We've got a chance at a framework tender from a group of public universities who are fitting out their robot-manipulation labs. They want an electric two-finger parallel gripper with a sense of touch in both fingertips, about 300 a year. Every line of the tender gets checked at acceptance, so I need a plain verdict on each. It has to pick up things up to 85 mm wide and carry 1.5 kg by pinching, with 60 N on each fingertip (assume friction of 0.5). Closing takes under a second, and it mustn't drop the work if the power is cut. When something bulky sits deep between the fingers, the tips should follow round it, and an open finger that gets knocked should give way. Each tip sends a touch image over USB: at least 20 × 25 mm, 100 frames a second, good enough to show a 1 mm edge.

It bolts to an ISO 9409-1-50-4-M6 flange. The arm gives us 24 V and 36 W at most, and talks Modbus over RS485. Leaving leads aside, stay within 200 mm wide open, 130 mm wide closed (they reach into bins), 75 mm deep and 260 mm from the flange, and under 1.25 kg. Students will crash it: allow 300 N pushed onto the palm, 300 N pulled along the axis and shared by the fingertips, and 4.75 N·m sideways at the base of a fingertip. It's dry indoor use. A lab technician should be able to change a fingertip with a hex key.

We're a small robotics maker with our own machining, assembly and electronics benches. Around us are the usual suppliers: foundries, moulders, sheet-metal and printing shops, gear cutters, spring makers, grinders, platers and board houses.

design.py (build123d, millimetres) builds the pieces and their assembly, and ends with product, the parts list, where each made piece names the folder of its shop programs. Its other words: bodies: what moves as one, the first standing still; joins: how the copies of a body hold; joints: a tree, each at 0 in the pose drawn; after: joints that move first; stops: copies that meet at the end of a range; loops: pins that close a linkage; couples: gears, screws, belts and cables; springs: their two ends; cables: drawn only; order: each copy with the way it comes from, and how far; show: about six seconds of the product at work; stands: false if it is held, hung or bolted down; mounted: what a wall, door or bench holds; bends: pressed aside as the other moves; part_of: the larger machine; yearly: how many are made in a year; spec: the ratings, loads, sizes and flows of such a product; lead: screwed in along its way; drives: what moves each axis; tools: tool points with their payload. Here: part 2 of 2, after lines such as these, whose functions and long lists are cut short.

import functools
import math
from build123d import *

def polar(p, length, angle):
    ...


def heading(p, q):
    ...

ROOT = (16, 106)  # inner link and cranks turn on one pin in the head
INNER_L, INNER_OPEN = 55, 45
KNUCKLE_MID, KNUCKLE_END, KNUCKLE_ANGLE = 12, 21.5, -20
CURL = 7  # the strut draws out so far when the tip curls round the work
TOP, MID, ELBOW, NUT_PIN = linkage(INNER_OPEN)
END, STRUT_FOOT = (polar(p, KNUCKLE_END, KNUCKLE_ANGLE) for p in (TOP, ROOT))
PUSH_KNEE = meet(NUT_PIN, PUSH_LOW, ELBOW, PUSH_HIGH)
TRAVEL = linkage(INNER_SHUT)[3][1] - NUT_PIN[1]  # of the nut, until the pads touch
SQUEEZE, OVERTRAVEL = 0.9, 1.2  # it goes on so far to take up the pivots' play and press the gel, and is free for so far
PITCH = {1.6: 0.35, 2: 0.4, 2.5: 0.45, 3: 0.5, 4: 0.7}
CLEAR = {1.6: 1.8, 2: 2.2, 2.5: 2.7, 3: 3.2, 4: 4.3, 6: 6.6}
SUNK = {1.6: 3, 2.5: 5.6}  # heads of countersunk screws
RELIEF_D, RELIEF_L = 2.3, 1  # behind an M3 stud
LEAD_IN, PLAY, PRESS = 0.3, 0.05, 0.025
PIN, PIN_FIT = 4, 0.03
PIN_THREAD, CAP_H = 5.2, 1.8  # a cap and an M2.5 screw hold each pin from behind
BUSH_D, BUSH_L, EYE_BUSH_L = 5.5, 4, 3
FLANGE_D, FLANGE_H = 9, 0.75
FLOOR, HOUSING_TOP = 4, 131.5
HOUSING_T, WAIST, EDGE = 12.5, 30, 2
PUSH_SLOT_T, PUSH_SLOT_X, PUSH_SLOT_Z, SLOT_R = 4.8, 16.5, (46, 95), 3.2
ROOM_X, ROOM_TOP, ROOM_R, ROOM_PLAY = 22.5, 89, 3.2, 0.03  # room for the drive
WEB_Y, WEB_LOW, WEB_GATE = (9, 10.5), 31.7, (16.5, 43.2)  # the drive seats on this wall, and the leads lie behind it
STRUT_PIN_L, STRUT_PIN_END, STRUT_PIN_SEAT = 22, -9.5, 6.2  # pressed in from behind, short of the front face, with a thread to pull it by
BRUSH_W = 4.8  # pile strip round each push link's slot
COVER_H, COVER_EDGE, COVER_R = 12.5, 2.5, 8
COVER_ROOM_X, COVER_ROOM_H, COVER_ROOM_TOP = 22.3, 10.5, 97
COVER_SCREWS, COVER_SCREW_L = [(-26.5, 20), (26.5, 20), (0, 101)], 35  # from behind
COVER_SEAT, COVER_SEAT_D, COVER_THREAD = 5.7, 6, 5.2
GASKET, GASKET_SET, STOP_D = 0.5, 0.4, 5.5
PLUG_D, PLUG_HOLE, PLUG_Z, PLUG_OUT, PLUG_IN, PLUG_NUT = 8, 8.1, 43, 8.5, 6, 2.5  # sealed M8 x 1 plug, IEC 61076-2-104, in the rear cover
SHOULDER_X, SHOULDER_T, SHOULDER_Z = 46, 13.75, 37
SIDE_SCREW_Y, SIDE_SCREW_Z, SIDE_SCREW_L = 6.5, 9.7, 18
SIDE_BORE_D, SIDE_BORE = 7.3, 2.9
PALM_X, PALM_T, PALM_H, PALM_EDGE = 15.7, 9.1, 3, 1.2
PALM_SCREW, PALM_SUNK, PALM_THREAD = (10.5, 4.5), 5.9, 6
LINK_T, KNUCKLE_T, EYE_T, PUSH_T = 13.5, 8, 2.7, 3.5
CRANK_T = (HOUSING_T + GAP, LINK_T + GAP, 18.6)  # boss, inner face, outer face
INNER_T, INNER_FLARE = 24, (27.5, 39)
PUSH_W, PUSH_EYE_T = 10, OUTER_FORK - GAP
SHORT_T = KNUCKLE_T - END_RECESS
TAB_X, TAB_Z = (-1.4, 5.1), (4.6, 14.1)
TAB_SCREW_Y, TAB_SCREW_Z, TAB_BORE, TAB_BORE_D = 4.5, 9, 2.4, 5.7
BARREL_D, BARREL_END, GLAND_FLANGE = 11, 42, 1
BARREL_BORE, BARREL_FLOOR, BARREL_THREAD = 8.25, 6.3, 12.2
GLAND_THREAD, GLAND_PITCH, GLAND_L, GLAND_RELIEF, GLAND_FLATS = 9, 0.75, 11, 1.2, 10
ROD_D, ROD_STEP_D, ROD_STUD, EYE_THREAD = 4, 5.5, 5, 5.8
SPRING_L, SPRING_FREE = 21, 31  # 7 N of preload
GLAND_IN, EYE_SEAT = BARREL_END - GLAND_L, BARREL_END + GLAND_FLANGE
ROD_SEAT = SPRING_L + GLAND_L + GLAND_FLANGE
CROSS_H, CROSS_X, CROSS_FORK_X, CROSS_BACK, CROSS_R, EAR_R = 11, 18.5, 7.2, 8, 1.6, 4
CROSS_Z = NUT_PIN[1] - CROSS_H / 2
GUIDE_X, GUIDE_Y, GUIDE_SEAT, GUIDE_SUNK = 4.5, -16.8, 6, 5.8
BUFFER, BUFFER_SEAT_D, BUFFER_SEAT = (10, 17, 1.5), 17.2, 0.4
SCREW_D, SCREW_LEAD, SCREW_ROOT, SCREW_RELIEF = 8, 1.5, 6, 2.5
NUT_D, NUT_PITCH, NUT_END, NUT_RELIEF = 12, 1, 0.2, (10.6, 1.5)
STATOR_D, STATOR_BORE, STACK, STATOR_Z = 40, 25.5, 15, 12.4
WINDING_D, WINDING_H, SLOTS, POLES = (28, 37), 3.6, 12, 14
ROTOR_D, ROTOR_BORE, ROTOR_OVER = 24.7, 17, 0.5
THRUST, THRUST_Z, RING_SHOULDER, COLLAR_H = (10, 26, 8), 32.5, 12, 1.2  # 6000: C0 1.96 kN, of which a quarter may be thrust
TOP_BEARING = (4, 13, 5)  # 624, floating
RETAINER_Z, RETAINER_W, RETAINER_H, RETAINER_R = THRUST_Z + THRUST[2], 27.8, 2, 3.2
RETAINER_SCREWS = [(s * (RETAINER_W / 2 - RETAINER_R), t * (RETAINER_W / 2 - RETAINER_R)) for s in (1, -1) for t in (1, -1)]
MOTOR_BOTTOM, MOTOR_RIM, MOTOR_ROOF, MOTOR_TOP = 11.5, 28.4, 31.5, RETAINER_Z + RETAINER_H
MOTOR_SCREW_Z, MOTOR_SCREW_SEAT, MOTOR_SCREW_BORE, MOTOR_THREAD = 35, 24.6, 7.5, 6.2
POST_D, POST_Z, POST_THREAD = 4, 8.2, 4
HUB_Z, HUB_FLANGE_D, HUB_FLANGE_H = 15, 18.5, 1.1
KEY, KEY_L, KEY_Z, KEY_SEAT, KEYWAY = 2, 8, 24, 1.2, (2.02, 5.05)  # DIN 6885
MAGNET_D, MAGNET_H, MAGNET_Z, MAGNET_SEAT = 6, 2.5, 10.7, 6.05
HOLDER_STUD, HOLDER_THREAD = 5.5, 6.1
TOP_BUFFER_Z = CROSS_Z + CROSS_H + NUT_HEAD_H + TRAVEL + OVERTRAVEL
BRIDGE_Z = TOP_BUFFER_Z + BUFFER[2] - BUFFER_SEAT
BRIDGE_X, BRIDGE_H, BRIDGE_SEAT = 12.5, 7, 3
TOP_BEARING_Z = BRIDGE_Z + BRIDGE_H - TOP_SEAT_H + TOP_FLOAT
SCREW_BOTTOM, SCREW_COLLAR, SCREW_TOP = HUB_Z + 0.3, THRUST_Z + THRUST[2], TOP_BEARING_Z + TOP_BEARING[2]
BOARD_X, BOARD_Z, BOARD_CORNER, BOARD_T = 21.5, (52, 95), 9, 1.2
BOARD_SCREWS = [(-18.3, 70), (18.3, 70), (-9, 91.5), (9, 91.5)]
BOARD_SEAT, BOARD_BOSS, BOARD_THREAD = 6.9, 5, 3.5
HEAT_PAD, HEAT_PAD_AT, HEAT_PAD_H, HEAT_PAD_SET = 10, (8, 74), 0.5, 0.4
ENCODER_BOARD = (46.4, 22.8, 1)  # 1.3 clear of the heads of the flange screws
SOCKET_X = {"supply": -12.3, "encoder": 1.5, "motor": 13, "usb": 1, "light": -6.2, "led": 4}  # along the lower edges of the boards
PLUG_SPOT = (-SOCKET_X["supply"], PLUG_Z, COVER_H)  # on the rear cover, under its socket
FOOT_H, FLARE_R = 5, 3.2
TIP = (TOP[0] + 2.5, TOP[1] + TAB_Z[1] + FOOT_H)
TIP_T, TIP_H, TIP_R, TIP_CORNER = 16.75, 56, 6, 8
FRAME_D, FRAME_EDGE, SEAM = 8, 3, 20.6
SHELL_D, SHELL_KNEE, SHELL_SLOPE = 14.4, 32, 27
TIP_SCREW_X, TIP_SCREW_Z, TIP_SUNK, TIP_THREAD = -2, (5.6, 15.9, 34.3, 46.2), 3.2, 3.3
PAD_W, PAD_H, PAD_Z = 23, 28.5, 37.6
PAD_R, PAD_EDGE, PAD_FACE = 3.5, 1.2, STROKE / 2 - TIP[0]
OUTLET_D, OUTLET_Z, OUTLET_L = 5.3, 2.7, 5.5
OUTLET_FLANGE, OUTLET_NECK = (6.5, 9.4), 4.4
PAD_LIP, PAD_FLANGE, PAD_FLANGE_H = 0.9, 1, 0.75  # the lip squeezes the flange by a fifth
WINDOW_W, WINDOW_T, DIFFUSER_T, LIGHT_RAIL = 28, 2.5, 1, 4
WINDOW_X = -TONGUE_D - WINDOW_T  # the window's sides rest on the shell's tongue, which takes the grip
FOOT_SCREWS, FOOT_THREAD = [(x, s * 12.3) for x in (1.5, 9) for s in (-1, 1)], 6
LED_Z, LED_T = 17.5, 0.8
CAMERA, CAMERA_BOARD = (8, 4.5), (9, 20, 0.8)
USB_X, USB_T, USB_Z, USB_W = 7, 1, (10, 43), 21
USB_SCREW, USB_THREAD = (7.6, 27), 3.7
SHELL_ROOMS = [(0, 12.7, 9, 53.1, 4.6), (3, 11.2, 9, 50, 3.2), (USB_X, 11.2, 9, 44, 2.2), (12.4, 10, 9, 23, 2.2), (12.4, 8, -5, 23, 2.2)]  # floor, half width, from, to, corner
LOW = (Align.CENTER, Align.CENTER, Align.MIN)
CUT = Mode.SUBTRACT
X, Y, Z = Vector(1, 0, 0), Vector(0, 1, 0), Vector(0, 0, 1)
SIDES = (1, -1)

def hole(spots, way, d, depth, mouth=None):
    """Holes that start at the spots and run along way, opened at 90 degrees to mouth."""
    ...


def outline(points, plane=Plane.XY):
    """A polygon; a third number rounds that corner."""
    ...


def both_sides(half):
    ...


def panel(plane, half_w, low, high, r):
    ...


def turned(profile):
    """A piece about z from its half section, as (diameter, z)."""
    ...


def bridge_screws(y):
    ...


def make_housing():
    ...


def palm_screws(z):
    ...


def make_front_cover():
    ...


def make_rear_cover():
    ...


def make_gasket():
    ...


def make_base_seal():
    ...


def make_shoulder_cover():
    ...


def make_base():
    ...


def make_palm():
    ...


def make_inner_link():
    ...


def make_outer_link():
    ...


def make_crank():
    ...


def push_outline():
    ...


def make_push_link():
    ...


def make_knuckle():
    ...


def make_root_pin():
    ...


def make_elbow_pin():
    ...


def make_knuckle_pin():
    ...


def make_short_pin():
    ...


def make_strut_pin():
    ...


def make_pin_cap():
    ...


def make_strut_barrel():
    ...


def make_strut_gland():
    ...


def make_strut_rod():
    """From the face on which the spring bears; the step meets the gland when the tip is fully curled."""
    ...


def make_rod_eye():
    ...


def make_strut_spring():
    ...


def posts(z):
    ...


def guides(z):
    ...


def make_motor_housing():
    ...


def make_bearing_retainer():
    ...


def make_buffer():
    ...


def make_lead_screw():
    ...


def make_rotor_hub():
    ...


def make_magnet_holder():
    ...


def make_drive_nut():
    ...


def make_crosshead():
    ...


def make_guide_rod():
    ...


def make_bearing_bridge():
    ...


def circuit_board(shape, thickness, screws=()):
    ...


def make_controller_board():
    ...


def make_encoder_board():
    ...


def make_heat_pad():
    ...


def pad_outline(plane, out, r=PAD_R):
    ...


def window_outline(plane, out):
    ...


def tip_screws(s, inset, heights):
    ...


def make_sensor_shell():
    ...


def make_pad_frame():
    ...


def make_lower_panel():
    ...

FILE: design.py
def make_gel_pad():
    """Its z points at the work."""
    with BuildPart() as pad:
        extrude(pad_outline(Plane.XY, 0), WINDOW_X - PAD_FACE)
        fillet(pad.edges().group_by(Axis.Z)[-1], PAD_EDGE)
        extrude(pad_outline(Plane.XY, PAD_FLANGE, PAD_R + PAD_FLANGE), PAD_FLANGE_H)
    return pad.part


def make_window():
    with BuildPart() as window:
        extrude(window_outline(Plane.XY, 0), WINDOW_T)
    return window.part


def light_opening():
    return pad_outline(Plane.XY, PAD_FLANGE - LIGHT_RAIL, 1)


def make_diffuser():
    with BuildPart() as diffuser:
        extrude(pad_outline(Plane.XY, PAD_FLANGE - 0.6, PAD_R + PAD_FLANGE) - light_opening(), DIFFUSER_T)
    return diffuser.part


def make_led_board():
    return circuit_board(panel(Plane.XY, PAD_W / 2 + PAD_FLANGE, LED_Z, PAD_Z + PAD_H / 2 + PAD_FLANGE, PAD_R + PAD_FLANGE) - light_opening(), LED_T)


def make_usb_board():
    return circuit_board(panel(Plane.XY, USB_W / 2, *USB_Z, 2), USB_T, [(s * USB_SCREW[0], USB_SCREW[1]) for s in SIDES])


def make_sensor_foot():
    front, back = -FRAME_D, TOP[0] + TAB_X[0] - TIP[0]
    plate = [(TIP_T - FRAME_EDGE, front), (TIP_T, front + FRAME_EDGE), (TIP_T, SHELL_D, TIP_R)]
    tongue = [(KNUCKLE_T, TAB_Z[0] - TAB_Z[1] - FOOT_H + 0.1), (KNUCKLE_T, -FOOT_H, FLARE_R), (TIP_T - FRAME_EDGE, -FOOT_H), (TIP_T - FRAME_EDGE, -1)]
    with BuildPart() as foot:
        extrude(outline(both_sides(plate), Plane.YX), FOOT_H)
        extrude(outline(both_sides(tongue), Plane.YZ.offset(front)), back - front)
        hole([(front, s * TAB_SCREW_Y, TOP[1] + TAB_SCREW_Z - TIP[1]) for s in SIDES], X, 3, back - front)
        hole([(*p, -FOOT_H) for p in FOOT_SCREWS], Z, CLEAR[2.5], FOOT_H, SUNK[2.5])
    return foot.part


# ---- Bought parts


def ring(bore, d, h):
    with BuildPart() as piece:
        Cylinder(d / 2, h, align=LOW)
        Cylinder(bore / 2, h, align=LOW, mode=CUT)
    return piece.part


def socket_screw(head, m, length, key, top):
    with BuildPart() as screw:
        add(turned([*head, (m, 0.12 * m - length), (0.76 * m, -length), (0, -length)]))
        with BuildSketch(Plane.XY.offset(top)):
            RegularPolygon(key / 2, 6, major_radius=False)
        extrude(amount=-0.42 * m, mode=CUT)
    return screw.part


def cap_screw(m, length, d, height, key):
    return socket_screw([(0, height), (d - 0.2 * m, height), (d, height - 0.1 * m), (d, 0), (m, 0)], m, length, key, height)


def make_motor_screw():
    return cap_screw(4, 8, 7, 4, 3)


def make_base_screw():
    return cap_screw(4, SIDE_SCREW_L, 7, 2.8, 2.5)


def make_tip_screw():
    return cap_screw(3, 8, 5.5, 2, 2)


def sunk_screw(m, length):
    return socket_screw([(0, 0), (SUNK[m], 0), (m, (m - SUNK[m]) / 2)], m, length, {1.6: 0.9, 2.5: 1.5}[m], 0)


def make_cover_screw():
    return socket_screw([(0, 1.65), (2.6, 1.65), (4.8, 1), (5.7, 0.25), (5.7, 0), (3, 0)], 3, COVER_SCREW_L, 2, 1.65)


def make_board_screw():
    return socket_screw([(0, 1.6), (2.4, 1.6), (4, 0.7), (4, 0), (2, 0)], 2, 4, 1.3, 1.6)


def make_bush():
    return turned([(PIN, 0), (BUSH_D - 0.4, 0), (BUSH_D, 0.5), (BUSH_D, BUSH_L - 0.5), (BUSH_D - 0.4, BUSH_L), (PIN, BUSH_L)])


def flanged_bush(length):
    """It stands on the underside of its flange, whose bevelled rim leads it into the fork."""
    end = FLANGE_H - length
    return turned([(PIN, end), (BUSH_D - 0.4, end), (BUSH_D, end + 0.5), (BUSH_D, 0), (FLANGE_D, 0), (FLANGE_D, FLANGE_H - LEAD_IN), (FLANGE_D - 2 * LEAD_IN, FLANGE_H), (PIN, FLANGE_H)])


def bearing_rings(bore, d, width):
    race = bore + 0.325 * (d - bore)
    return ring(bore, race, width), ring(race + 0.1, d, width)


def make_key():
    with BuildPart() as key:
        with BuildSketch():
            SlotOverall(KEY_L, KEY)
        extrude(amount=KEY)
        chamfer(key.faces().sort_by(Axis.Z)[0].edges() + key.faces().sort_by(Axis.Z)[-1].edges(), 0.2)
    return key.part


def make_magnet():
    with BuildPart() as magnet:
        Cylinder(MAGNET_D / 2, MAGNET_H, align=LOW)
    return magnet.part


def make_stator():
    with BuildPart() as stack:
        add(ring(STATOR_BORE, STATOR_D, STACK))
        with PolarLocations(STATOR_BORE / 2, SLOTS):
            Box(2.4, 1.2, STACK, align=LOW, mode=CUT)
    return stack.part


def make_windings():
    inner, outer = WINDING_D
    with BuildPart() as windings:
        for face, way in ((0, -1), (STACK, 1)):
            end = face + way * WINDING_H
            add(turned([(inner, face), (outer, face), (outer, end - way), (outer - 2, end), (inner + 2, end), (inner, end - way)]))
            with Locations((0, 0, end)), PolarLocations((inner + outer) / 4, SLOTS):
                Box(7, 0.8, 1.5 * WINDING_H, mode=CUT)
    return windings.part


def make_rotor():
    with BuildPart() as rotor:
        add(ring(ROTOR_BORE, ROTOR_D, STACK + 2 * ROTOR_OVER))
        with PolarLocations(ROTOR_D / 2, POLES):
            Box(4, 0.5, STACK + 2 * ROTOR_OVER, align=LOW, mode=CUT)
    return rotor.part


def make_slot_brush():
    """The pile from both walls meets in the middle, and lies over where the push link stands."""
    with BuildPart() as brush:
        extrude(panel(Plane.YZ.offset(ROOM_X + 0.1), PUSH_SLOT_T, *PUSH_SLOT_Z, SLOT_R), BRUSH_W, dir=X)
        extrude(flat(NUT_PIN, heading(NUT_PIN, ELBOW)) * push_outline(), PUSH_T, both=True, mode=CUT)
        with Locations((ROOM_X, 0, sum(PUSH_SLOT_Z) / 2)):
            Box(20, 0.1, PUSH_SLOT_Z[1] - PUSH_SLOT_Z[0] - 2 * PUSH_SLOT_T, mode=CUT)
    return brush.part


def make_plug():
    wall = COVER_H - COVER_ROOM_H
    with BuildPart() as plug:
        add(turned([(0, -wall - PLUG_IN), (6, -wall - PLUG_IN), (6, -wall - 3), (10.5, -wall - 3), (10.5, -wall), (PLUG_D, -wall), (PLUG_D, PLUG_OUT), (6, PLUG_OUT), (6, 1), (0, 1)]))
        with Locations((0, 0, 1)), PolarLocations(1.8, 6):
            Cylinder(0.3, 4.5, align=LOW)
    return plug.part


def make_plug_nut():
    with BuildPart() as nut:
        with BuildSketch():
            RegularPolygon(5, 6, major_radius=False)
            Circle(PLUG_D / 2, mode=CUT)
        extrude(amount=PLUG_NUT)
    return nut.part


def make_outlet():
    """The strain relief of the sensor's USB lead; it slides into the shell's notch, and the foot shuts it in."""
    wall, (width, height) = SHELL_D - SHELL_ROOMS[-1][0], OUTLET_FLANGE
    with BuildPart() as outlet:
        for x, w, h in ((0, width, height), (0.8, width - 0.5, height - 1.6), (3, OUTLET_D, OUTLET_D + 0.3)):
            with BuildSketch(Plane.YZ.offset(x)), Locations((0, h / 2 - OUTLET_Z + 0.05)):
                Ellipse(w / 2, h / 2)
        loft()
        with BuildSketch(Plane.YZ.offset(2)):
            Circle(OUTLET_D / 2 - 0.1)
        extrude(amount=OUTLET_L - 2)
        extrude(panel(Plane.YZ, OUTLET_NECK / 2, -OUTLET_Z, OUTLET_NECK / 2, 2), wall, dir=-X)
        extrude(panel(Plane.YZ.offset(-wall), width / 2, -OUTLET_Z, width / 2, 1), 1.2, dir=-X)
        hole([(OUTLET_L, 0, 0)], -X, 3.2, 4)
    return outlet.part


def make_camera():
    """Lens and sensor at one end of a small board, which also carries the video bridge, its crystal and its flash."""
    (width, height), (board_w, board_l, board_t) = CAMERA, CAMERA_BOARD
    with BuildPart() as camera:
        with Locations((0, (board_w - board_l) / 2, 0)):
            Box(board_w, board_l, board_t, align=LOW)
        Box(width, width, height - 2, align=LOW)
        Cylinder(3.2, height, align=LOW)
        hole([(0, 0, height)], -Z, 1.8, 0.6, 2.8)
        for x, y, w, h in ((0, -7.5, 5, 5), (-2, -12, 2.5, 2), (2, -12, 3, 2)):
            with Locations((x, y, board_t)):
                Box(w, h, 0.8, align=LOW)
    return camera.part


# ---- Places

HANDS = (Location(), Rot(0, 0, 180))  # the left finger is the right one turned about z


def flat(p, angle=0, y=0):
    """Lays a link's x, y into the finger's plane at p; its z points to the front."""
    return Pos(p[0], y, p[1]) * Rot(90, 0, 0) * Rot(0, 0, angle)


def facing(p, way):
    return Plane(p, z_dir=way).location


def on_pin(p, start, both=True):
    """Places on the pivot p of both fingers for parts that reach from y = start outwards, in front and behind."""
    return [facing((s * p[0], t * start, p[1]), t * Y) for s in SIDES for t in ((-1, 1) if both else (1,))]


def fingers(place):
    return [hand * place for hand in HANDS]


def pins(p):
    return [flat((s * p[0], p[1])) for s in SIDES]


# Pivots that have a headed pin, with half the length of each
PINNED = [(ROOT, INNER_T), (ELBOW, CRANK_T[2]), (TOP, LINK_T), (MID, LINK_T), (END, SHORT_T), (NUT_PIN, SHORT_T)]
STRUT = Pos(STRUT_FOOT[0], 0, STRUT_FOOT[1]) * Rot(0, 90 - INNER_OPEN, 0)
SENSOR = Pos(TIP[0], 0, TIP[1])
FRONT, REAR = (hand * flat((0, 0), y=-HOUSING_T) for hand in HANDS)
CONTROLLER = REAR * Pos(0, 0, BOARD_SEAT) * Rot(0, 180, 0)
PLUG_AT = REAR * Pos(PLUG_SPOT)


def in_tip(x):
    """A flat part of the sensor with its back at x, facing the work."""
    return SENSOR * Plane((x, 0, 0), x_dir=-Y, z_dir=-X).location


if __name__ == "__main__":
    bush, flanged, short_screw, long_screw = make_bush(), flanged_bush(BUSH_L), sunk_screw(2.5, 6), sunk_screw(2.5, 8)
    thrust_inner, thrust_outer = bearing_rings(*THRUST)
    top_inner, top_outer = bearing_rings(*TOP_BEARING)
    crank_place = flat(ROOT, heading(ROOT, ELBOW))
    copies = lambda places, piece: [place * piece for place in places]
    assembly = Compound(children=[
        Location() * make_housing(),  # Housing-1
        Location() * make_base(),  # Base-1
        FRONT * make_front_cover(),  # Front cover-1
        REAR * make_rear_cover(),  # Rear cover-1
        *copies([face * Pos(0, 0, (GASKET_SET - GASKET) / 2) for face in (FRONT, REAR)], make_gasket()),  # Gasket
        *copies([REAR * Pos(*p, COVER_SEAT) for p in COVER_SCREWS], make_cover_screw()),  # Cover screw
        *copies([hand * Pos(0, 0, FLOOR) for hand in HANDS], make_base_seal()),  # Base seal
        *copies(HANDS, make_slot_brush()),  # Slot brush
        *copies(HANDS, make_shoulder_cover()),  # Shoulder cover
        *copies([facing((s * (SHOULDER_X - SIDE_BORE), t * SIDE_SCREW_Y, SIDE_SCREW_Z), s * X) for s in SIDES for t in SIDES], make_base_screw()),  # Base screw
        PLUG_AT * make_plug(),  # Plug-1
        PLUG_AT * make_plug_nut(),  # Plug nut-1
        Pos(0, 0, HOUSING_TOP) * make_palm(),  # Palm-1
        *copies([Pos(p) for p in palm_screws(HOUSING_TOP + PALM_H - (PALM_SUNK - SUNK[2.5]) / 2)], long_screw),  # Palm screw
        Location() * make_motor_housing(),  # Motor housing-1
        *copies([facing((s * MOTOR_SCREW_SEAT, 0, MOTOR_SCREW_Z), s * X) for s in SIDES], make_motor_screw()),  # Motor screw
        Pos(0, 0, STATOR_Z) * make_stator(),  # Stator-1
        Pos(0, 0, STATOR_Z) * make_windings(),  # Windings-1
        Pos(0, 0, STATOR_Z - ROTOR_OVER) * make_rotor(),  # Rotor-1
        Location() * make_rotor_hub(),  # Rotor hub-1
        Pos(SCREW_D / 2 - KEY_SEAT, 0, KEY_Z) * Rot(0, 90, 0) * make_key(),  # Key-1
        Location() * make_lead_screw(),  # Lead screw-1
        Location() * make_magnet_holder(),  # Magnet holder-1
        Pos(0, 0, MAGNET_Z) * make_magnet(),  # Encoder magnet-1
        Pos(0, 0, THRUST_Z) * thrust_inner,  # Thrust bearing inner-1
        Pos(0, 0, THRUST_Z) * thrust_outer,  # Thrust bearing outer-1
        Pos(0, 0, TOP_BEARING_Z) * top_inner,  # Top bearing inner-1
        Pos(0, 0, TOP_BEARING_Z) * top_outer,  # Top bearing outer-1
        Pos(0, 0, RETAINER_Z) * make_bearing_retainer(),  # Bearing retainer-1
        *copies([Pos(*p, MOTOR_TOP) for p in RETAINER_SCREWS], short_screw),  # Retainer screw
        *copies([Pos(0, 0, z) for z in (MOTOR_TOP - BUFFER_SEAT, TOP_BUFFER_Z)], make_buffer()),  # Buffer
        Pos(0, 0, BRIDGE_Z) * make_bearing_bridge(),  # Bearing bridge-1
        *copies([facing(p, Y) for p in bridge_screws(WEB_Y[1])], make_tip_screw()),  # Bridge screw
        *copies([Pos(p) for p in guides(MOTOR_TOP - GUIDE_SEAT)], make_guide_rod()),  # Guide rod
        *copies([Pos(p) for p in guides(BRIDGE_Z + BRIDGE_H - (GUIDE_SUNK - SUNK[2.5]) / 2)], long_screw),  # Guide screw
        Pos(0, 0, CROSS_Z) * make_crosshead(),  # Crosshead-1
        Pos(0, 0, CROSS_Z) * make_drive_nut(),  # Drive nut-1
        *copies([Pos(p) for z in (LEAD_IN, CROSS_H - LEAD_IN - BUSH_L) for p in guides(CROSS_Z + z)], bush),  # Guide bush
        Pos(0, 0, POST_Z - ENCODER_BOARD[2]) * make_encoder_board(),  # Encoder board-1
        *copies([facing(p, -Z) for p in posts(POST_Z - ENCODER_BOARD[2])], make_board_screw()),  # Encoder screw
        CONTROLLER * make_controller_board(),  # Controller board-1
        CONTROLLER * Pos(*HEAT_PAD_AT, -(HEAT_PAD_H + HEAT_PAD_SET) / 2) * make_heat_pad(),  # Heat pad-1
        *copies([CONTROLLER * Pos(*p, BOARD_T) for p in BOARD_SCREWS], make_board_screw()),  # Controller screw
        *copies(fingers(flat(ROOT, INNER_OPEN)), make_inner_link()),  # Inner link
        *copies([hand * crank_place * Rot(turn, 0, 0) for hand, turns in zip(HANDS, ((0, 180), (180, 0))) for turn in turns], make_crank()),  # Crank
        *copies(fingers(flat(ELBOW, heading(ELBOW, MID))), make_outer_link()),  # Outer link
        *copies(fingers(flat(NUT_PIN, heading(NUT_PIN, ELBOW))), make_push_link()),  # Push link
        *copies(fingers(flat(TOP)), make_knuckle()),  # Knuckle
        *copies(fingers(STRUT), make_strut_barrel()),  # Strut barrel
        *copies(fingers(STRUT * Pos(0, 0, GLAND_IN)), make_strut_gland()),  # Strut gland
        *copies(fingers(STRUT * Pos(0, 0, GLAND_IN - SPRING_L)), make_strut_rod()),  # Strut rod
        *copies(fingers(STRUT * Pos(0, 0, GLAND_IN - SPRING_L)), make_strut_spring()),  # Strut spring
        *copies(fingers(STRUT * Pos(0, 0, INNER_L)), make_rod_eye()),  # Rod eye
        *copies(on_pin(STRUT_FOOT, STRUT_PIN_END, both=False), make_strut_pin()),  # Strut pin
        *copies(pins(ROOT), make_root_pin()),  # Root pin
        *copies(pins(ELBOW), make_elbow_pin()),  # Elbow pin
        *copies(pins(TOP) + pins(MID), make_knuckle_pin()),  # Knuckle pin
        *copies(pins(END) + pins(NUT_PIN), make_short_pin()),  # Short pin
        *copies([place for p, half in PINNED for place in on_pin(p, half, both=False)], make_pin_cap()),  # Pin cap
        *copies([place for p, half in PINNED for place in on_pin(p, half + CAP_H, both=False)], short_screw),  # Pin screw
        *copies(on_pin(ROOT, HOUSING_T), flanged),  # Head bush
        *copies(on_pin(ROOT, CRANK_T[2]), flanged),  # Crank bush
        *copies(on_pin(ELBOW, LINK_T), flanged),  # Elbow bush
        *copies(on_pin(TOP, KNUCKLE_T) + on_pin(MID, KNUCKLE_T), flanged),  # Knuckle bush
        *copies(on_pin(NUT_PIN, PUSH_T) + on_pin(ELBOW, PUSH_EYE_T), flanged),  # Push link bush
        *copies(on_pin(STRUT_FOOT, 0.3), bush),  # Barrel bush
        *copies(on_pin(END, EYE_T), flanged_bush(EYE_BUSH_L)),  # Eye bush
        *copies(fingers(SENSOR), make_sensor_foot()),  # Sensor foot
        *copies([hand * facing((TOP[0] + TAB_X[1] - TAB_BORE, s * TAB_SCREW_Y, TOP[1] + TAB_SCREW_Z), X) for hand in HANDS for s in SIDES], make_tip_screw()),  # Tip screw
        *copies(fingers(SENSOR), make_sensor_shell()),  # Sensor shell
        *copies([hand * SENSOR * facing((*p, -FOOT_H), -Z) for hand in HANDS for p in FOOT_SCREWS], sunk_screw(2.5, 10)),  # Foot screw
        *copies(fingers(SENSOR), make_pad_frame()),  # Pad frame
        *copies(fingers(SENSOR), make_lower_panel()),  # Lower panel
        *copies([hand * SENSOR * facing(p, s * Y) for hand in HANDS for s in SIDES for p in tip_screws(s, (TIP_SUNK - SUNK[1.6]) / 2, TIP_SCREW_Z)], sunk_screw(1.6, 4)),  # Frame screw
        *copies(fingers(in_tip(WINDOW_X)), make_gel_pad()),  # Gel pad
        *copies(fingers(in_tip(WINDOW_X + WINDOW_T)), make_window()),  # Window
        *copies(fingers(in_tip(WINDOW_X + WINDOW_T + DIFFUSER_T)), make_diffuser()),  # Diffuser
        *copies(fingers(in_tip(0)), make_led_board()),  # LED board
        *copies(fingers(in_tip(USB_X)), make_usb_board()),  # USB board
        *copies(fingers(in_tip(USB_X - USB_T) * Pos(0, PAD_Z, 0)), make_camera()),  # Camera
        *copies([hand * in_tip(USB_X - USB_T) * Pos(s * USB_SCREW[0], USB_SCREW[1], 0) for hand in HANDS for s in SIDES], make_board_screw()),  # USB screw
        *copies(fingers(SENSOR * Pos(SHELL_D, 0, OUTLET_Z)), make_outlet()),  # Outlet
    ])

# ---- Product

BLACK, SILVER = "black anodised", "aluminium"
AL, HARD_AL, STAINLESS = "aluminium 6061-T6", "aluminium 7075-T6", "stainless steel 303"
TEMPERED = "alloy steel 42CrMo4"  # as sold, 30 HRC
MOTOR = "frameless torque motor 40 x 15, bore 17, 24 V, 0.19 N m at 1.65 A, 28 W"
BUSH = {"material": "mild steel strip with sintered bronze and PTFE lining", "finish": "tin-plated steel"}


def made(material, finish, *names, **more):
    return {name: {"folder": name.lower().replace(" ", "_"), "material": material, "finish": finish, **more} for name in names}


def bought(what, *names, **more):
    return {name: {"bought": what, **more} for name in names}


pieces = {
    **made(AL, BLACK, "Housing", "Base", "Front cover", "Rear cover", "Shoulder cover", "Pad frame", "Lower panel", "Strut barrel"),
    **made(HARD_AL, BLACK, "Inner link", "Outer link", "Crank"),
    **made(AL, SILVER, "Palm", "Sensor shell", "Motor housing", "Bearing bridge", "Rotor hub"),
    **made(HARD_AL, SILVER, "Knuckle", "Sensor foot", "Crosshead", "Rod eye", "Bearing retainer"),
    **made(STAINLESS, "stainless steel", "Push link", "Strut pin", "Pin cap", "Guide rod", "Strut rod"),
    **made(TEMPERED, "nickel", "Elbow pin", "Knuckle pin", "Short pin"),
    **made(TEMPERED, "blackened steel", "Root pin"),
    **made(TEMPERED, "steel", "Lead screw"),
    **made("phosphor bronze", "bronze", "Drive nut", "Strut gland"),
    **made("brass C360", "brass", "Magnet holder"),
    **made("spring steel", "steel", "Strut spring"),
    **made("rubber NBR", "black rubber", "Gasket", "Buffer"),  # the buffers are of 80 Shore A
    **made("foam", "black rubber", "Base seal"),  # self-adhesive closed-cell EPDM
    **made("silicone", "black rubber", "Gel pad"),  # clear gel cast on its window, then coated with markers, a reflecting layer and a black skin
    **made("acrylic", "clear", "Window"),
    **made("acrylic", "white plastic", "Diffuser"),
    **made("FR4", "green", "Controller board", "Encoder board", "LED board", "USB board"),
    **bought("ISO7380 M3x35", "Cover screw", finish="blackened steel"),
    **bought("low head socket screw DIN 7984 M4 x 18, class 8.8", "Base screw", material="steel", finish="blackened steel", grams=2.1,
             threads=[{"male": True, "d": 4, "pitch": PITCH[4], "from": [0, 0, 0], "to": [0, 0, -SIDE_SCREW_L]}]),
    **bought("ISO10642 M2.5x6", "Pin screw", "Retainer screw"),
    **bought("ISO10642 M2.5x8", "Palm screw", "Guide screw", finish="stainless steel"),
    **bought("ISO10642 M2.5x10", "Foot screw"),
    **bought("ISO4762 M4x8", "Motor screw"),
    **bought("low head socket screw DIN 7984 M3 x 8, class 8.8", "Tip screw", "Bridge screw", material="steel", finish="zinc steel", grams=0.7,
             threads=[{"male": True, "d": 3, "pitch": PITCH[3], "from": [0, 0, 0], "to": [0, 0, -8]}]),
    **bought("ISO7045 M2x4", "Encoder screw", "Controller screw", "USB screw"),
    **bought("countersunk screw ISO 7046 M1.6 x 4", "Frame screw", material="steel", finish="blackened steel", grams=0.07,
             threads=[{"male": True, "d": 1.6, "pitch": PITCH[1.6], "from": [0, 0, -0.7], "to": [0, 0, -4]}]),
    **bought("BEARING 6000", "Thrust bearing inner", "Thrust bearing outer"),
    **bought("BEARING 624", "Top bearing inner", "Top bearing outer"),
    **bought("MAGNET 6x2.5", "Encoder magnet"),  # magnetised across its diameter
    **bought("parallel key DIN6885 A 2 x 2 x 8, steel C45", "Key", material="steel C45", finish="steel", grams=0.24),
    **bought("wrapped composite bush 4 x 5.5 x 4", "Guide bush", "Barrel bush", **BUSH, grams=0.34),
    **bought("flanged composite bush 4 x 5.5 x 4, flange 9", "Head bush", "Crank bush", "Elbow bush", "Knuckle bush", "Push link bush", **BUSH, grams=0.55),
    **bought("flanged composite bush 4 x 5.5 x 3, flange 9", "Eye bush", **BUSH, grams=0.47),
    **bought(MOTOR, "Stator", material="laminated silicon steel", finish="steel", grams=55),
    **bought(MOTOR, "Windings", material="copper, potted", finish="copper", grams=27),
    **bought(MOTOR, "Rotor", material="steel ring with neodymium magnets", finish="nickel", grams=29),
    **bought("circular connector M8 A, 6 pins, male, panel, rear mount, sealed, 30 V, 2 A", "Plug", material="brass", finish="nickel", grams=3,
             threads=[{"male": True, "d": PLUG_D, "pitch": 1, "from": [0, 0, -1], "to": [0, 0, PLUG_OUT]}]),
    **bought("panel nut M8 x 1, 10 across flats", "Plug nut", material="brass", finish="nickel", grams=0.5,
             threads=[{"male": False, "d": PLUG_D, "pitch": 1, "from": [0, 0, 0], "to": [0, 0, PLUG_NUT]}]),
    **bought("self-adhesive pile strip 4.8 x 5, 105 long", "Slot brush", material="polypropylene bristles", finish="black plastic", grams=0.4, flexible=True),
    **bought("self-adhesive thermal pad 10 x 0.5, 3 W/mK", "Heat pad", material="silicone", finish="grey rubber", grams=0.15),
    **bought("USB 2.0 UVC camera module 9 x 20 with MJPEG bridge, 640 x 480, 120 Hz, 130 degree lens, 5 V 0.6 W", "Camera", material="plastic and glass", finish="black plastic", grams=0.8),
    **bought("USB 2.0 lead with moulded strain relief, 5 V 0.5 A", "Outlet", material="TPE", finish="black rubber", grams=0.4),
}
# Threads between made pieces
thread = lambda male, d, pitch, a, b: {"male": male, "d": d, "pitch": pitch, "from": [0, 0, a], "to": [0, 0, b]}
for name, threads in {
    "Lead screw": [thread(False, 3, PITCH[3], SCREW_BOTTOM, SCREW_BOTTOM + HOLDER_THREAD)],
    "Drive nut": [thread(True, NUT_D, NUT_PITCH, NUT_END, CROSS_H - NUT_RELIEF[1])],
    "Crosshead": [thread(False, NUT_D, NUT_PITCH, 0, CROSS_H)],
    "Magnet holder": [thread(True, 3, PITCH[3], HUB_Z + RELIEF_L, HUB_Z + HOLDER_STUD)],
    "Strut barrel": [thread(False, GLAND_THREAD, GLAND_PITCH, BARREL_END - BARREL_THREAD, BARREL_END)],
    "Strut gland": [thread(True, GLAND_THREAD, GLAND_PITCH, 0, GLAND_L - GLAND_RELIEF)],
    "Strut rod": [thread(True, 3, PITCH[3], ROD_SEAT + RELIEF_L, ROD_SEAT + ROD_STUD)],
    "Rod eye": [thread(False, 3, PITCH[3], EYE_SEAT - INNER_L, EYE_SEAT - INNER_L + EYE_THREAD)],
}.items():
    pieces[name]["threads"] = threads

# What the nut and the finger joints sweep; a tip can curl until its strut is drawn right out, even when wide open
GRIP = round(TRAVEL + SQUEEZE, 2)
SWING = {"root": [-13, 56], "knuckle": [-56, 41], "crank": [0, 38.7], "elbow": [-8.7, 18], "push": [-12.8, 0], "strut": [-5.2, 56]}
UP, DOWN, FORE, AFT = [0, 0, 1], [0, 0, -1], [0, -1, 0], [0, 1, 0]


def numbers(name, first, last):
    return [f"{name}-{n}" for n in range(first, last + 1)]


def put(what, way=None, travel=30):
    return {"put": [what] if isinstance(what, str) else what, **({"from": way, "travel": travel} if way else {})}


def group(name, *steps):
    return {"group": name, "steps": list(steps)}

def finger(k, hand):
    """Bodies, joins, joints and steps of the right (k = 0) or the left (k = 1) finger."""
    s = SIDES[k]
    some = lambda name, count, row=0: numbers(name, (2 * row + k) * count + 1, (2 * row + k + 1) * count)
    one = lambda name, row=0: some(name, 1, row)[0]
    at = lambda p: [s * p[0], 0, p[1]]
    way = lambda angle: at(polar((0, 0), 1, angle))
    outward, inward, along, back = way(0), way(180), way(INNER_OPEN), way(INNER_OPEN + 180)
    pin = lambda name, row, place: [one(name, row), one("Pin cap", place), one("Pin screw", place)]
    root_pin, elbow_pin, top_pin, mid_pin, end_pin, nut_pin = (pin(*p, n) for n, p in enumerate([("Root pin", 0), ("Elbow pin", 0), ("Knuckle pin", 0), ("Knuckle pin", 1), ("Short pin", 0), ("Short pin", 1)]))
    pinned = lambda copies: [put(copies[0], FORE, 55), put(copies[1], AFT, 15), put(copies[2], AFT, 15)]
    pair = lambda copies: [put(copies[0::2], FORE, 12), put(copies[1::2], AFT, 12)]
    inner, outer, push, knuckle, barrel, gland, rod, eye = map(one, ("Inner link", "Outer link", "Push link", "Knuckle", "Strut barrel", "Strut gland", "Strut rod", "Rod eye"))
    cranks, crank_bushes = some("Crank", 2), some("Crank bush", 2)
    seats = {outer: some("Elbow bush", 2), push: some("Push link bush", 2) + some("Push link bush", 2, 1), knuckle: some("Knuckle bush", 2) + some("Knuckle bush", 2, 1),
             barrel: some("Barrel bush", 2), eye: some("Eye bush", 2), cranks[0]: crank_bushes[:1], cranks[1]: crank_bushes[1:]}
    sensor = [*map(one, ("Sensor foot", "Sensor shell", "Pad frame", "Lower panel", "Gel pad", "Window", "Diffuser", "LED board", "USB board", "Camera", "Outlet")),
              *some("Tip screw", 2), *some("Foot screw", 4), *some("Frame screw", 8), *some("USB screw", 2)]
    bodies = {
        "inner link": [inner, *root_pin, *top_pin],
        "knuckle": [knuckle, *seats[knuckle], *end_pin, *sensor],
        "cranks": [*cranks, *crank_bushes, *elbow_pin],
        "outer link": [outer, *seats[outer], *mid_pin],
        "push link": [push, *seats[push]],
        "strut barrel": [barrel, gland, *seats[barrel], one("Strut spring")],
        "strut rod": [rod, eye, *seats[eye]],
    }
    named = lambda body: body if body in ("frame", "crosshead") else f"{hand} {body}"
    hinge = lambda name, on, moves, p: {"name": named(name), "type": "hinge", "on": named(on), "moves": named(moves), "at": at(p), "axis": [0, -s, 0], "range": SWING[name]}
    loop = lambda a, b, p: {"between": [named(a), named(b)], "at": at(p), "axis": AFT}
    on_strut = lambda length: at(polar(STRUT_FOOT, length, INNER_OPEN))
    in_sensor = lambda x, y, z: [s * (TIP[0] + x), s * y, TIP[1] + z]
    return {
        "bodies": {named(body): copies for body, copies in bodies.items()},
        "on crosshead": nut_pin,
        "joins": [*([bush, link, "press"] for link, bushes in seats.items() for bush in bushes),
                  *([copy, "Housing-1", "press"] for copy in (*some("Head bush", 2), one("Strut pin"))),
                  *([copies[0], link, "press"] for copies, link in ((root_pin, inner), (elbow_pin, cranks[0]), (top_pin, inner), (mid_pin, outer), (end_pin, knuckle), (nut_pin, "Crosshead-1"))),
                  [elbow_pin[0], cranks[1], "glue"],  # retaining compound, so that the two cranks work as one
                  [one("Slot brush"), "Housing-1", "glue"], [one("Base seal"), "Base-1", "glue"], [gland, barrel, "glue"], [eye, rod, "glue"],
                  [one("Gel pad"), one("Window"), "overmould"], [one("Diffuser"), one("Window"), "glue"], [one("LED board"), one("Sensor shell"), "glue"], [one("Camera"), one("USB board"), "solder"]],
        "joints": [hinge("root", "frame", "inner link", ROOT), hinge("knuckle", "inner link", "knuckle", TOP), hinge("crank", "frame", "cranks", ROOT), hinge("elbow", "cranks", "outer link", ELBOW),
                   hinge("push", "crosshead", "push link", NUT_PIN), hinge("strut", "frame", "strut barrel", STRUT_FOOT),
                   {"name": named("curl"), "type": "slide", "on": named("strut barrel"), "moves": named("strut rod"), "at": on_strut(GLAND_IN), "axis": along, "range": [0, CURL]}],
        "loops": [loop("outer link", "knuckle", MID), loop("strut rod", "knuckle", END), loop("push link", "cranks", ELBOW)],
        "stops": [{"joint": named("curl"), "at": 0, "between": [eye, gland]}, {"joint": named("curl"), "at": CURL, "between": [rod, gland]}],
        "springs": [{"copy": one("Strut spring"), "from": [named("strut rod"), on_strut(GLAND_IN - SPRING_L)], "to": [named("strut barrel"), on_strut(GLAND_IN)]}],
        "tools": [{"on": one("Gel pad"), "at": in_sensor(PAD_FACE, 0, PAD_Z), "payload_kg": 0.75}],
        "cables": [{"d": 1.6, "finish": "black rubber", "through": [[named("knuckle"), in_sensor(11.2, 0, OUTLET_Z), inward], [named("knuckle"), in_sensor(4.5, -SOCKET_X["usb"], USB_Z[0]), UP]]},
                   {"d": 0.8, "finish": "red plastic", "through": [[named("knuckle"), in_sensor(4.5, -SOCKET_X["light"], USB_Z[0]), DOWN], [named("knuckle"), in_sensor(2.2, 2, 5), [0, -s, 0]],
                                                                   [named("knuckle"), in_sensor(1.5, -SOCKET_X["led"], 11), UP], [named("knuckle"), in_sensor(1.5, -SOCKET_X["led"], LED_Z), UP]]}],
        "groups": [
            group(named("front crank"), put(cranks[0]), put(crank_bushes[0], FORE, 12)),
            group(named("rear crank"), put(cranks[1]), put(crank_bushes[1], AFT, 12)),
            group(named("outer link"), put(outer), *pair(seats[outer])),
            group(named("push link"), put(push), *pair(seats[push])),
            group(named("knuckle"), put(knuckle), *pair(seats[knuckle])),
            group(named("barrel"), put(barrel), *pair(seats[barrel])),
            group(named("strut"), put(rod), put(one("Strut spring"), along, 40), put(gland, along), put(eye, along), *pair(seats[eye]), put("@" + named("barrel"), back, 45)),
            group(named("gel"), put(one("Window")), put(one("Gel pad"), inward, 10), put(one("Diffuser"), outward, 10)),
            group(named("pad"), put(one("Pad frame")), put("@" + named("gel"), outward, 15)),
            group(named("camera"), put(one("USB board")), put(one("Camera"), inward, 10)),
            group(named("fingertip"), put(one("Sensor shell")), put(one("Outlet"), DOWN, 15), put("@" + named("camera"), inward), put(some("USB screw", 2), inward), put(one("LED board"), inward),
                  put("@" + named("pad"), inward), put(one("Lower panel"), inward), put(some("Frame screw", 8)[:4], [0, s, 0], 10), put(some("Frame screw", 8)[4:], [0, -s, 0], 10),
                  put(one("Sensor foot"), DOWN), put(some("Foot screw", 4), DOWN)),
        ],
        "steps": [
            *pair(some("Head bush", 2)),
            put("@" + named("push link"), way(heading(NUT_PIN, PUSH_KNEE)), 45), *pinned(nut_pin),
            put("@" + named("strut"), along), put(one("Strut pin"), AFT),
            put("@" + named("front crank"), FORE), put("@" + named("rear crank"), AFT), put(inner, along, 45), *pinned(root_pin),
            put("@" + named("knuckle"), UP), *pinned(top_pin),
            put("@" + named("outer link"), way(KNUCKLE_ANGLE), 35), *pinned(mid_pin), *pinned(elbow_pin), *pinned(end_pin),
        ],
        "last steps": [put("@" + named("fingertip"), UP), put(some("Tip screw", 2), outward)],
    }


RIGHT, LEFT = finger(0, "right"), finger(1, "left")
both = lambda key: RIGHT[key] + LEFT[key]
STRAIGHT = {"right curl": 0, "left curl": 0}  # the springs hold both struts at their short stop, and the pads parallel
SOCKET_Y = HOUSING_T + BOARD_SEAT - BOARD_T  # face of the controller on which its sockets lie
lead = lambda d, finish, *points: {"d": d, "finish": finish, "through": [["frame", *p] for p in points]}


def motor_wire(x, shift=7, y=15.2, low=35.8, high=42.5, r=3.4):
    """From the windings to the socket, in one coil behind the web."""
    start = x - shift
    return lead(1, "red plastic", [[start, y, STATOR_Z + STACK + WINDING_H], UP], [[start, y, high], UP], [[start, y + r, high + r], AFT], [[start, y + 2 * r, high], DOWN],
                [[x, y + 2 * r, low], DOWN], [[x, y + r, low - r], FORE], [[x, y, low], UP], [[x, y, BOARD_Z[0]], UP])


def flat_cable(x, wall=22.62, low=33.5, high=45):
    """From the encoder under the motor, up the rear cover's wall, and folded back once behind the web."""
    socket = SOCKET_Y - 1
    fold, r = (wall + socket) / 2, (wall - socket) / 4
    return lead(0.3, "white plastic", [[x, ENCODER_BOARD[1] / 2, POST_Z + 0.9], AFT], [[x, 15, POST_Z - 0.3], AFT], [[x, 19, POST_Z - 0.3], AFT], [[x, wall, MOTOR_BOTTOM], UP], [[x, wall, high], UP],
                [[x, wall - r, high + r], FORE], [[x, fold, high], DOWN], [[x, fold, low], DOWN], [[x, fold - r, low - r], FORE], [[x, socket, low], UP], [[x, socket, BOARD_Z[0]], UP])


product = {
    "name": "Two-finger tactile gripper",
    "yearly": 300,
    "pieces": pieces,
    "bodies": {
        "frame": ["Housing-1"],
        "screw": ["Lead screw-1", "Rotor-1", "Rotor hub-1", "Key-1", "Magnet holder-1", "Encoder magnet-1", "Thrust bearing inner-1", "Top bearing inner-1"],
        "crosshead": ["Crosshead-1", "Drive nut-1", *numbers("Guide bush", 1, 4), *both("on crosshead")],
        **RIGHT["bodies"], **LEFT["bodies"],
    },
    # Glue on a thread is medium threadlocker, which a spanner undoes. Every bought screw gets it too, unlisted here
    "joins": [
        ["Stator-1", "Motor housing-1", "glue"], ["Rotor-1", "Rotor hub-1", "glue"], ["Encoder magnet-1", "Magnet holder-1", "glue"], ["Heat pad-1", "Rear cover-1", "glue"],
        ["Buffer-1", "Bearing retainer-1", "glue"], ["Buffer-2", "Bearing bridge-1", "glue"],
        ["Thrust bearing inner-1", "Lead screw-1", "press"], ["Top bearing inner-1", "Lead screw-1", "press"],
        *([rod, "Motor housing-1", "glue"] for rod in numbers("Guide rod", 1, 2)), *([bush, "Crosshead-1", "press"] for bush in numbers("Guide bush", 1, 4)),
        ["Drive nut-1", "Crosshead-1", "glue"], ["Magnet holder-1", "Lead screw-1", "glue"],
        *both("joins"),
    ],
    "joints": [
        {"name": "grip", "type": "slide", "on": "frame", "moves": "crosshead", "at": [0, 0, NUT_PIN[1]], "axis": UP, "range": [0, GRIP], "after": STRAIGHT},
        {"name": "screw", "type": "hinge", "on": "frame", "moves": "screw", "at": [0, 0, THRUST_Z], "axis": UP},
        *both("joints"),
    ],
    "loops": both("loops"),
    "couples": [{"follows": "screw", "drive": "grip", "ratio": -360 / SCREW_LEAD, "between": ["Lead screw-1", "Drive nut-1"]}],
    "stops": [{"joint": "grip", "at": 0, "between": ["Crosshead-1", "Buffer-1"]}, {"joint": "grip", "at": GRIP, "between": ["Gel pad-1", "Gel pad-2"]}, *both("stops")],
    "springs": both("springs"),
    "bends": [[f"Slot brush-{n}", f"Push link-{n}"] for n in (1, 2)],
    # 0.19 N m on the greased Tr8 x 1.5, at a friction of 0.12 and an efficiency of 0.34, gives 270 N, and the driver's 2 A gives 330 N (280 N at a friction of 0.15).
    # 1400 rpm shuts the jaws in 0.9 s. 60 N on each pad asks 144 N when open and 238 N when shut, 257 N with the pivots' friction; the screw then holds it without current.
    # The drive homes slowly on the open buffer, at the robot's command. A run into a buffer at full speed gives 520 N, which the motor can undo.
    "drives": [{"joint": "grip", "by": ["Stator-1", "Rotor-1"], "rated": 270, "peak": 330, "speed": 35}],
    "tools": both("tools"),
    # 24 V, 0.8 A rated and 1.5 A peak: from the robot's tool supply through the M8 plug and a six-wire ribbon to J1 of the controller (fuse, reverse diode, surge diode).
    #   The same ribbon carries RS485 A and B, a clamped 24 V input and a protected high-side output, all on the supply's ground.
    #   The robot's stop circuit cuts this rail; the screw then holds the work, so there is no brake.
    # 24 V, chopped to 1.65 A rated and 2 A peak: three-phase bridge DRV8313 (2.5 A) on the controller, J3, three wires, motor windings.
    # 3.3 V, 0.1 A: step-down converter on the controller for its processor and bus driver; J2, straight six-way flat cable, AS5047D on the encoder board.
    # 5 V, 0.18 A in each fingertip: from the host by a four-core USB lead through the outlet to J1 of the USB board,
    #   which feeds the camera module and, by J2 and a two-core lead, the six LEDs.
    # The slack in the motor's and the encoder's leads lets the rear cover lift off with them plugged in; the web keeps it from the crosshead.
    "cables": [
        lead(0.9, "grey plastic", [[SOCKET_X["supply"], HOUSING_T + COVER_ROOM_H - PLUG_IN, PLUG_Z], FORE], [[SOCKET_X["supply"], 13.8, PLUG_Z + 3.2], UP],
             [[SOCKET_X["supply"], SOCKET_Y - 2.8, BOARD_Z[0]], UP]),
        *(motor_wire(SOCKET_X["motor"] + 2 * k) for k in (-1, 0, 1)),
        flat_cable(SOCKET_X["encoder"]),
        *both("cables"),
    ],
    "order": [
        group("rotor", put("Rotor hub-1"), put("Rotor-1", DOWN)),
        group("magnet", put("Magnet holder-1"), put("Encoder magnet-1", DOWN, 10)),
        group("crosshead", put("Crosshead-1"), put(numbers("Guide bush", 1, 2), DOWN, 10), put(numbers("Guide bush", 3, 4), UP, 10), put("Drive nut-1", UP, 20)),
        group("spindle", put("Lead screw-1"), put(["Thrust bearing inner-1", "Thrust bearing outer-1"], DOWN), put("Key-1", [1, 0, 0], 10)),
        group("retainer", put("Bearing retainer-1"), put("Buffer-1", UP, 10)),
        group("bridge", put("Bearing bridge-1"), put("Buffer-2", DOWN, 10)),
        # Both bearings are pressed by their inner rings only, the top one while the screw's lower end stands on an anvil
        group("drive", put("Motor housing-1"), put("@spindle", UP), put("@retainer", UP, 60), put(numbers("Retainer screw", 1, 4), UP, 10),
              {**put("@crosshead", UP, 54), "lead": SCREW_LEAD, "at": [0, 0, CROSS_Z]}, put(numbers("Guide rod", 1, 2), UP), put("@bridge", UP, 15), put(numbers("Guide screw", 1, 2), UP, 15),
              put(["Top bearing inner-1", "Top bearing outer-1"], UP, 12), put("@rotor", DOWN, 35), put("@magnet", DOWN), put(["Stator-1", "Windings-1"], DOWN, 35),
              put("Encoder board-1", DOWN), put(numbers("Encoder screw", 1, 4), DOWN, 10)),
        group("rear cover", put("Rear cover-1"), put("Heat pad-1", FORE, 15), put("Controller board-1", FORE, 15), put(numbers("Controller screw", 1, 4), FORE, 15),
              put("Plug-1", FORE), put("Plug nut-1", AFT, 15)),
        group("base", put("Base-1"), put(numbers("Base seal", 1, 2), UP, 15)),
        *both("groups"),
        put("Housing-1"), put("Slot brush-1", [1, 0, 0]), put("Slot brush-2", [-1, 0, 0]), put("@drive", FORE, 50), put("Motor screw-1", [1, 0, 0]), put("Motor screw-2", [-1, 0, 0]),
        put(numbers("Bridge screw", 1, 2), AFT, 15),
        put("Shoulder cover-1", [1, 0, 0]), put("Shoulder cover-2", [-1, 0, 0]), put("Palm-1", UP), put(numbers("Palm screw", 1, 4), UP),
        *both("steps"),
        put("Gasket-1", FORE), put("Front cover-1", FORE), put("Gasket-2", AFT), put("@rear cover", AFT), put(numbers("Cover screw", 1, 3), AFT, 45),
        # The user takes the base off again, bolts it to the robot, and locks the body onto it with the same four screws
        put("@base", DOWN), put(numbers("Base screw", 1, 2), [1, 0, 0]), put(numbers("Base screw", 3, 4), [-1, 0, 0]),
        *both("last steps"),
    ],
    "show": [
        {"move": {"grip": 30.3, **STRAIGHT}, "seconds": 1.2}, {"move": {"grip": 10, **STRAIGHT}, "seconds": 1},
        {"move": {"grip": 10, "right curl": CURL, "left curl": CURL}, "seconds": 1}, {"move": {"grip": 10, **STRAIGHT}, "seconds": 1},
        {"move": {"grip": 22, **STRAIGHT}, "seconds": 0.8}, {"move": {"grip": 0, **STRAIGHT}, "seconds": 1},
    ],
    "part_of": "robot arm",
    "mounted": ["Base-1"],
    "stands": False,
    "spec": {
        "grams": 1000,
        "volts": 24, "watts": 36, "size": [162.3, 67, None], "mates": [["Base-1", "PCD 50"]],
        "work": [{"drive": "grip", "by": "motor", "out": "right root", "travel": 56, "newtons": 6520, "rated": 270}],  # 60 N on both pads when shut, counted at one root
        "loads": [{"on": "Gel pad-1", "newtons": 60, "way": [1, 0, 0]}, {"on": "Gel pad-2", "newtons": 60, "way": [-1, 0, 0]}, {"on": "Palm-1", "newtons": 300, "way": DOWN},
                  *({"on": shell, "newtons": 150, "way": UP} for shell in numbers("Sensor shell", 1, 2)),  # 300 N along the axis
                  {"on": "Sensor shell-1", "newtons": 83, "way": AFT, "at": [TIP[0], -TIP_T, TIP[1] + PAD_Z]}],  # 4.75 N m about the knuckle
    },
}
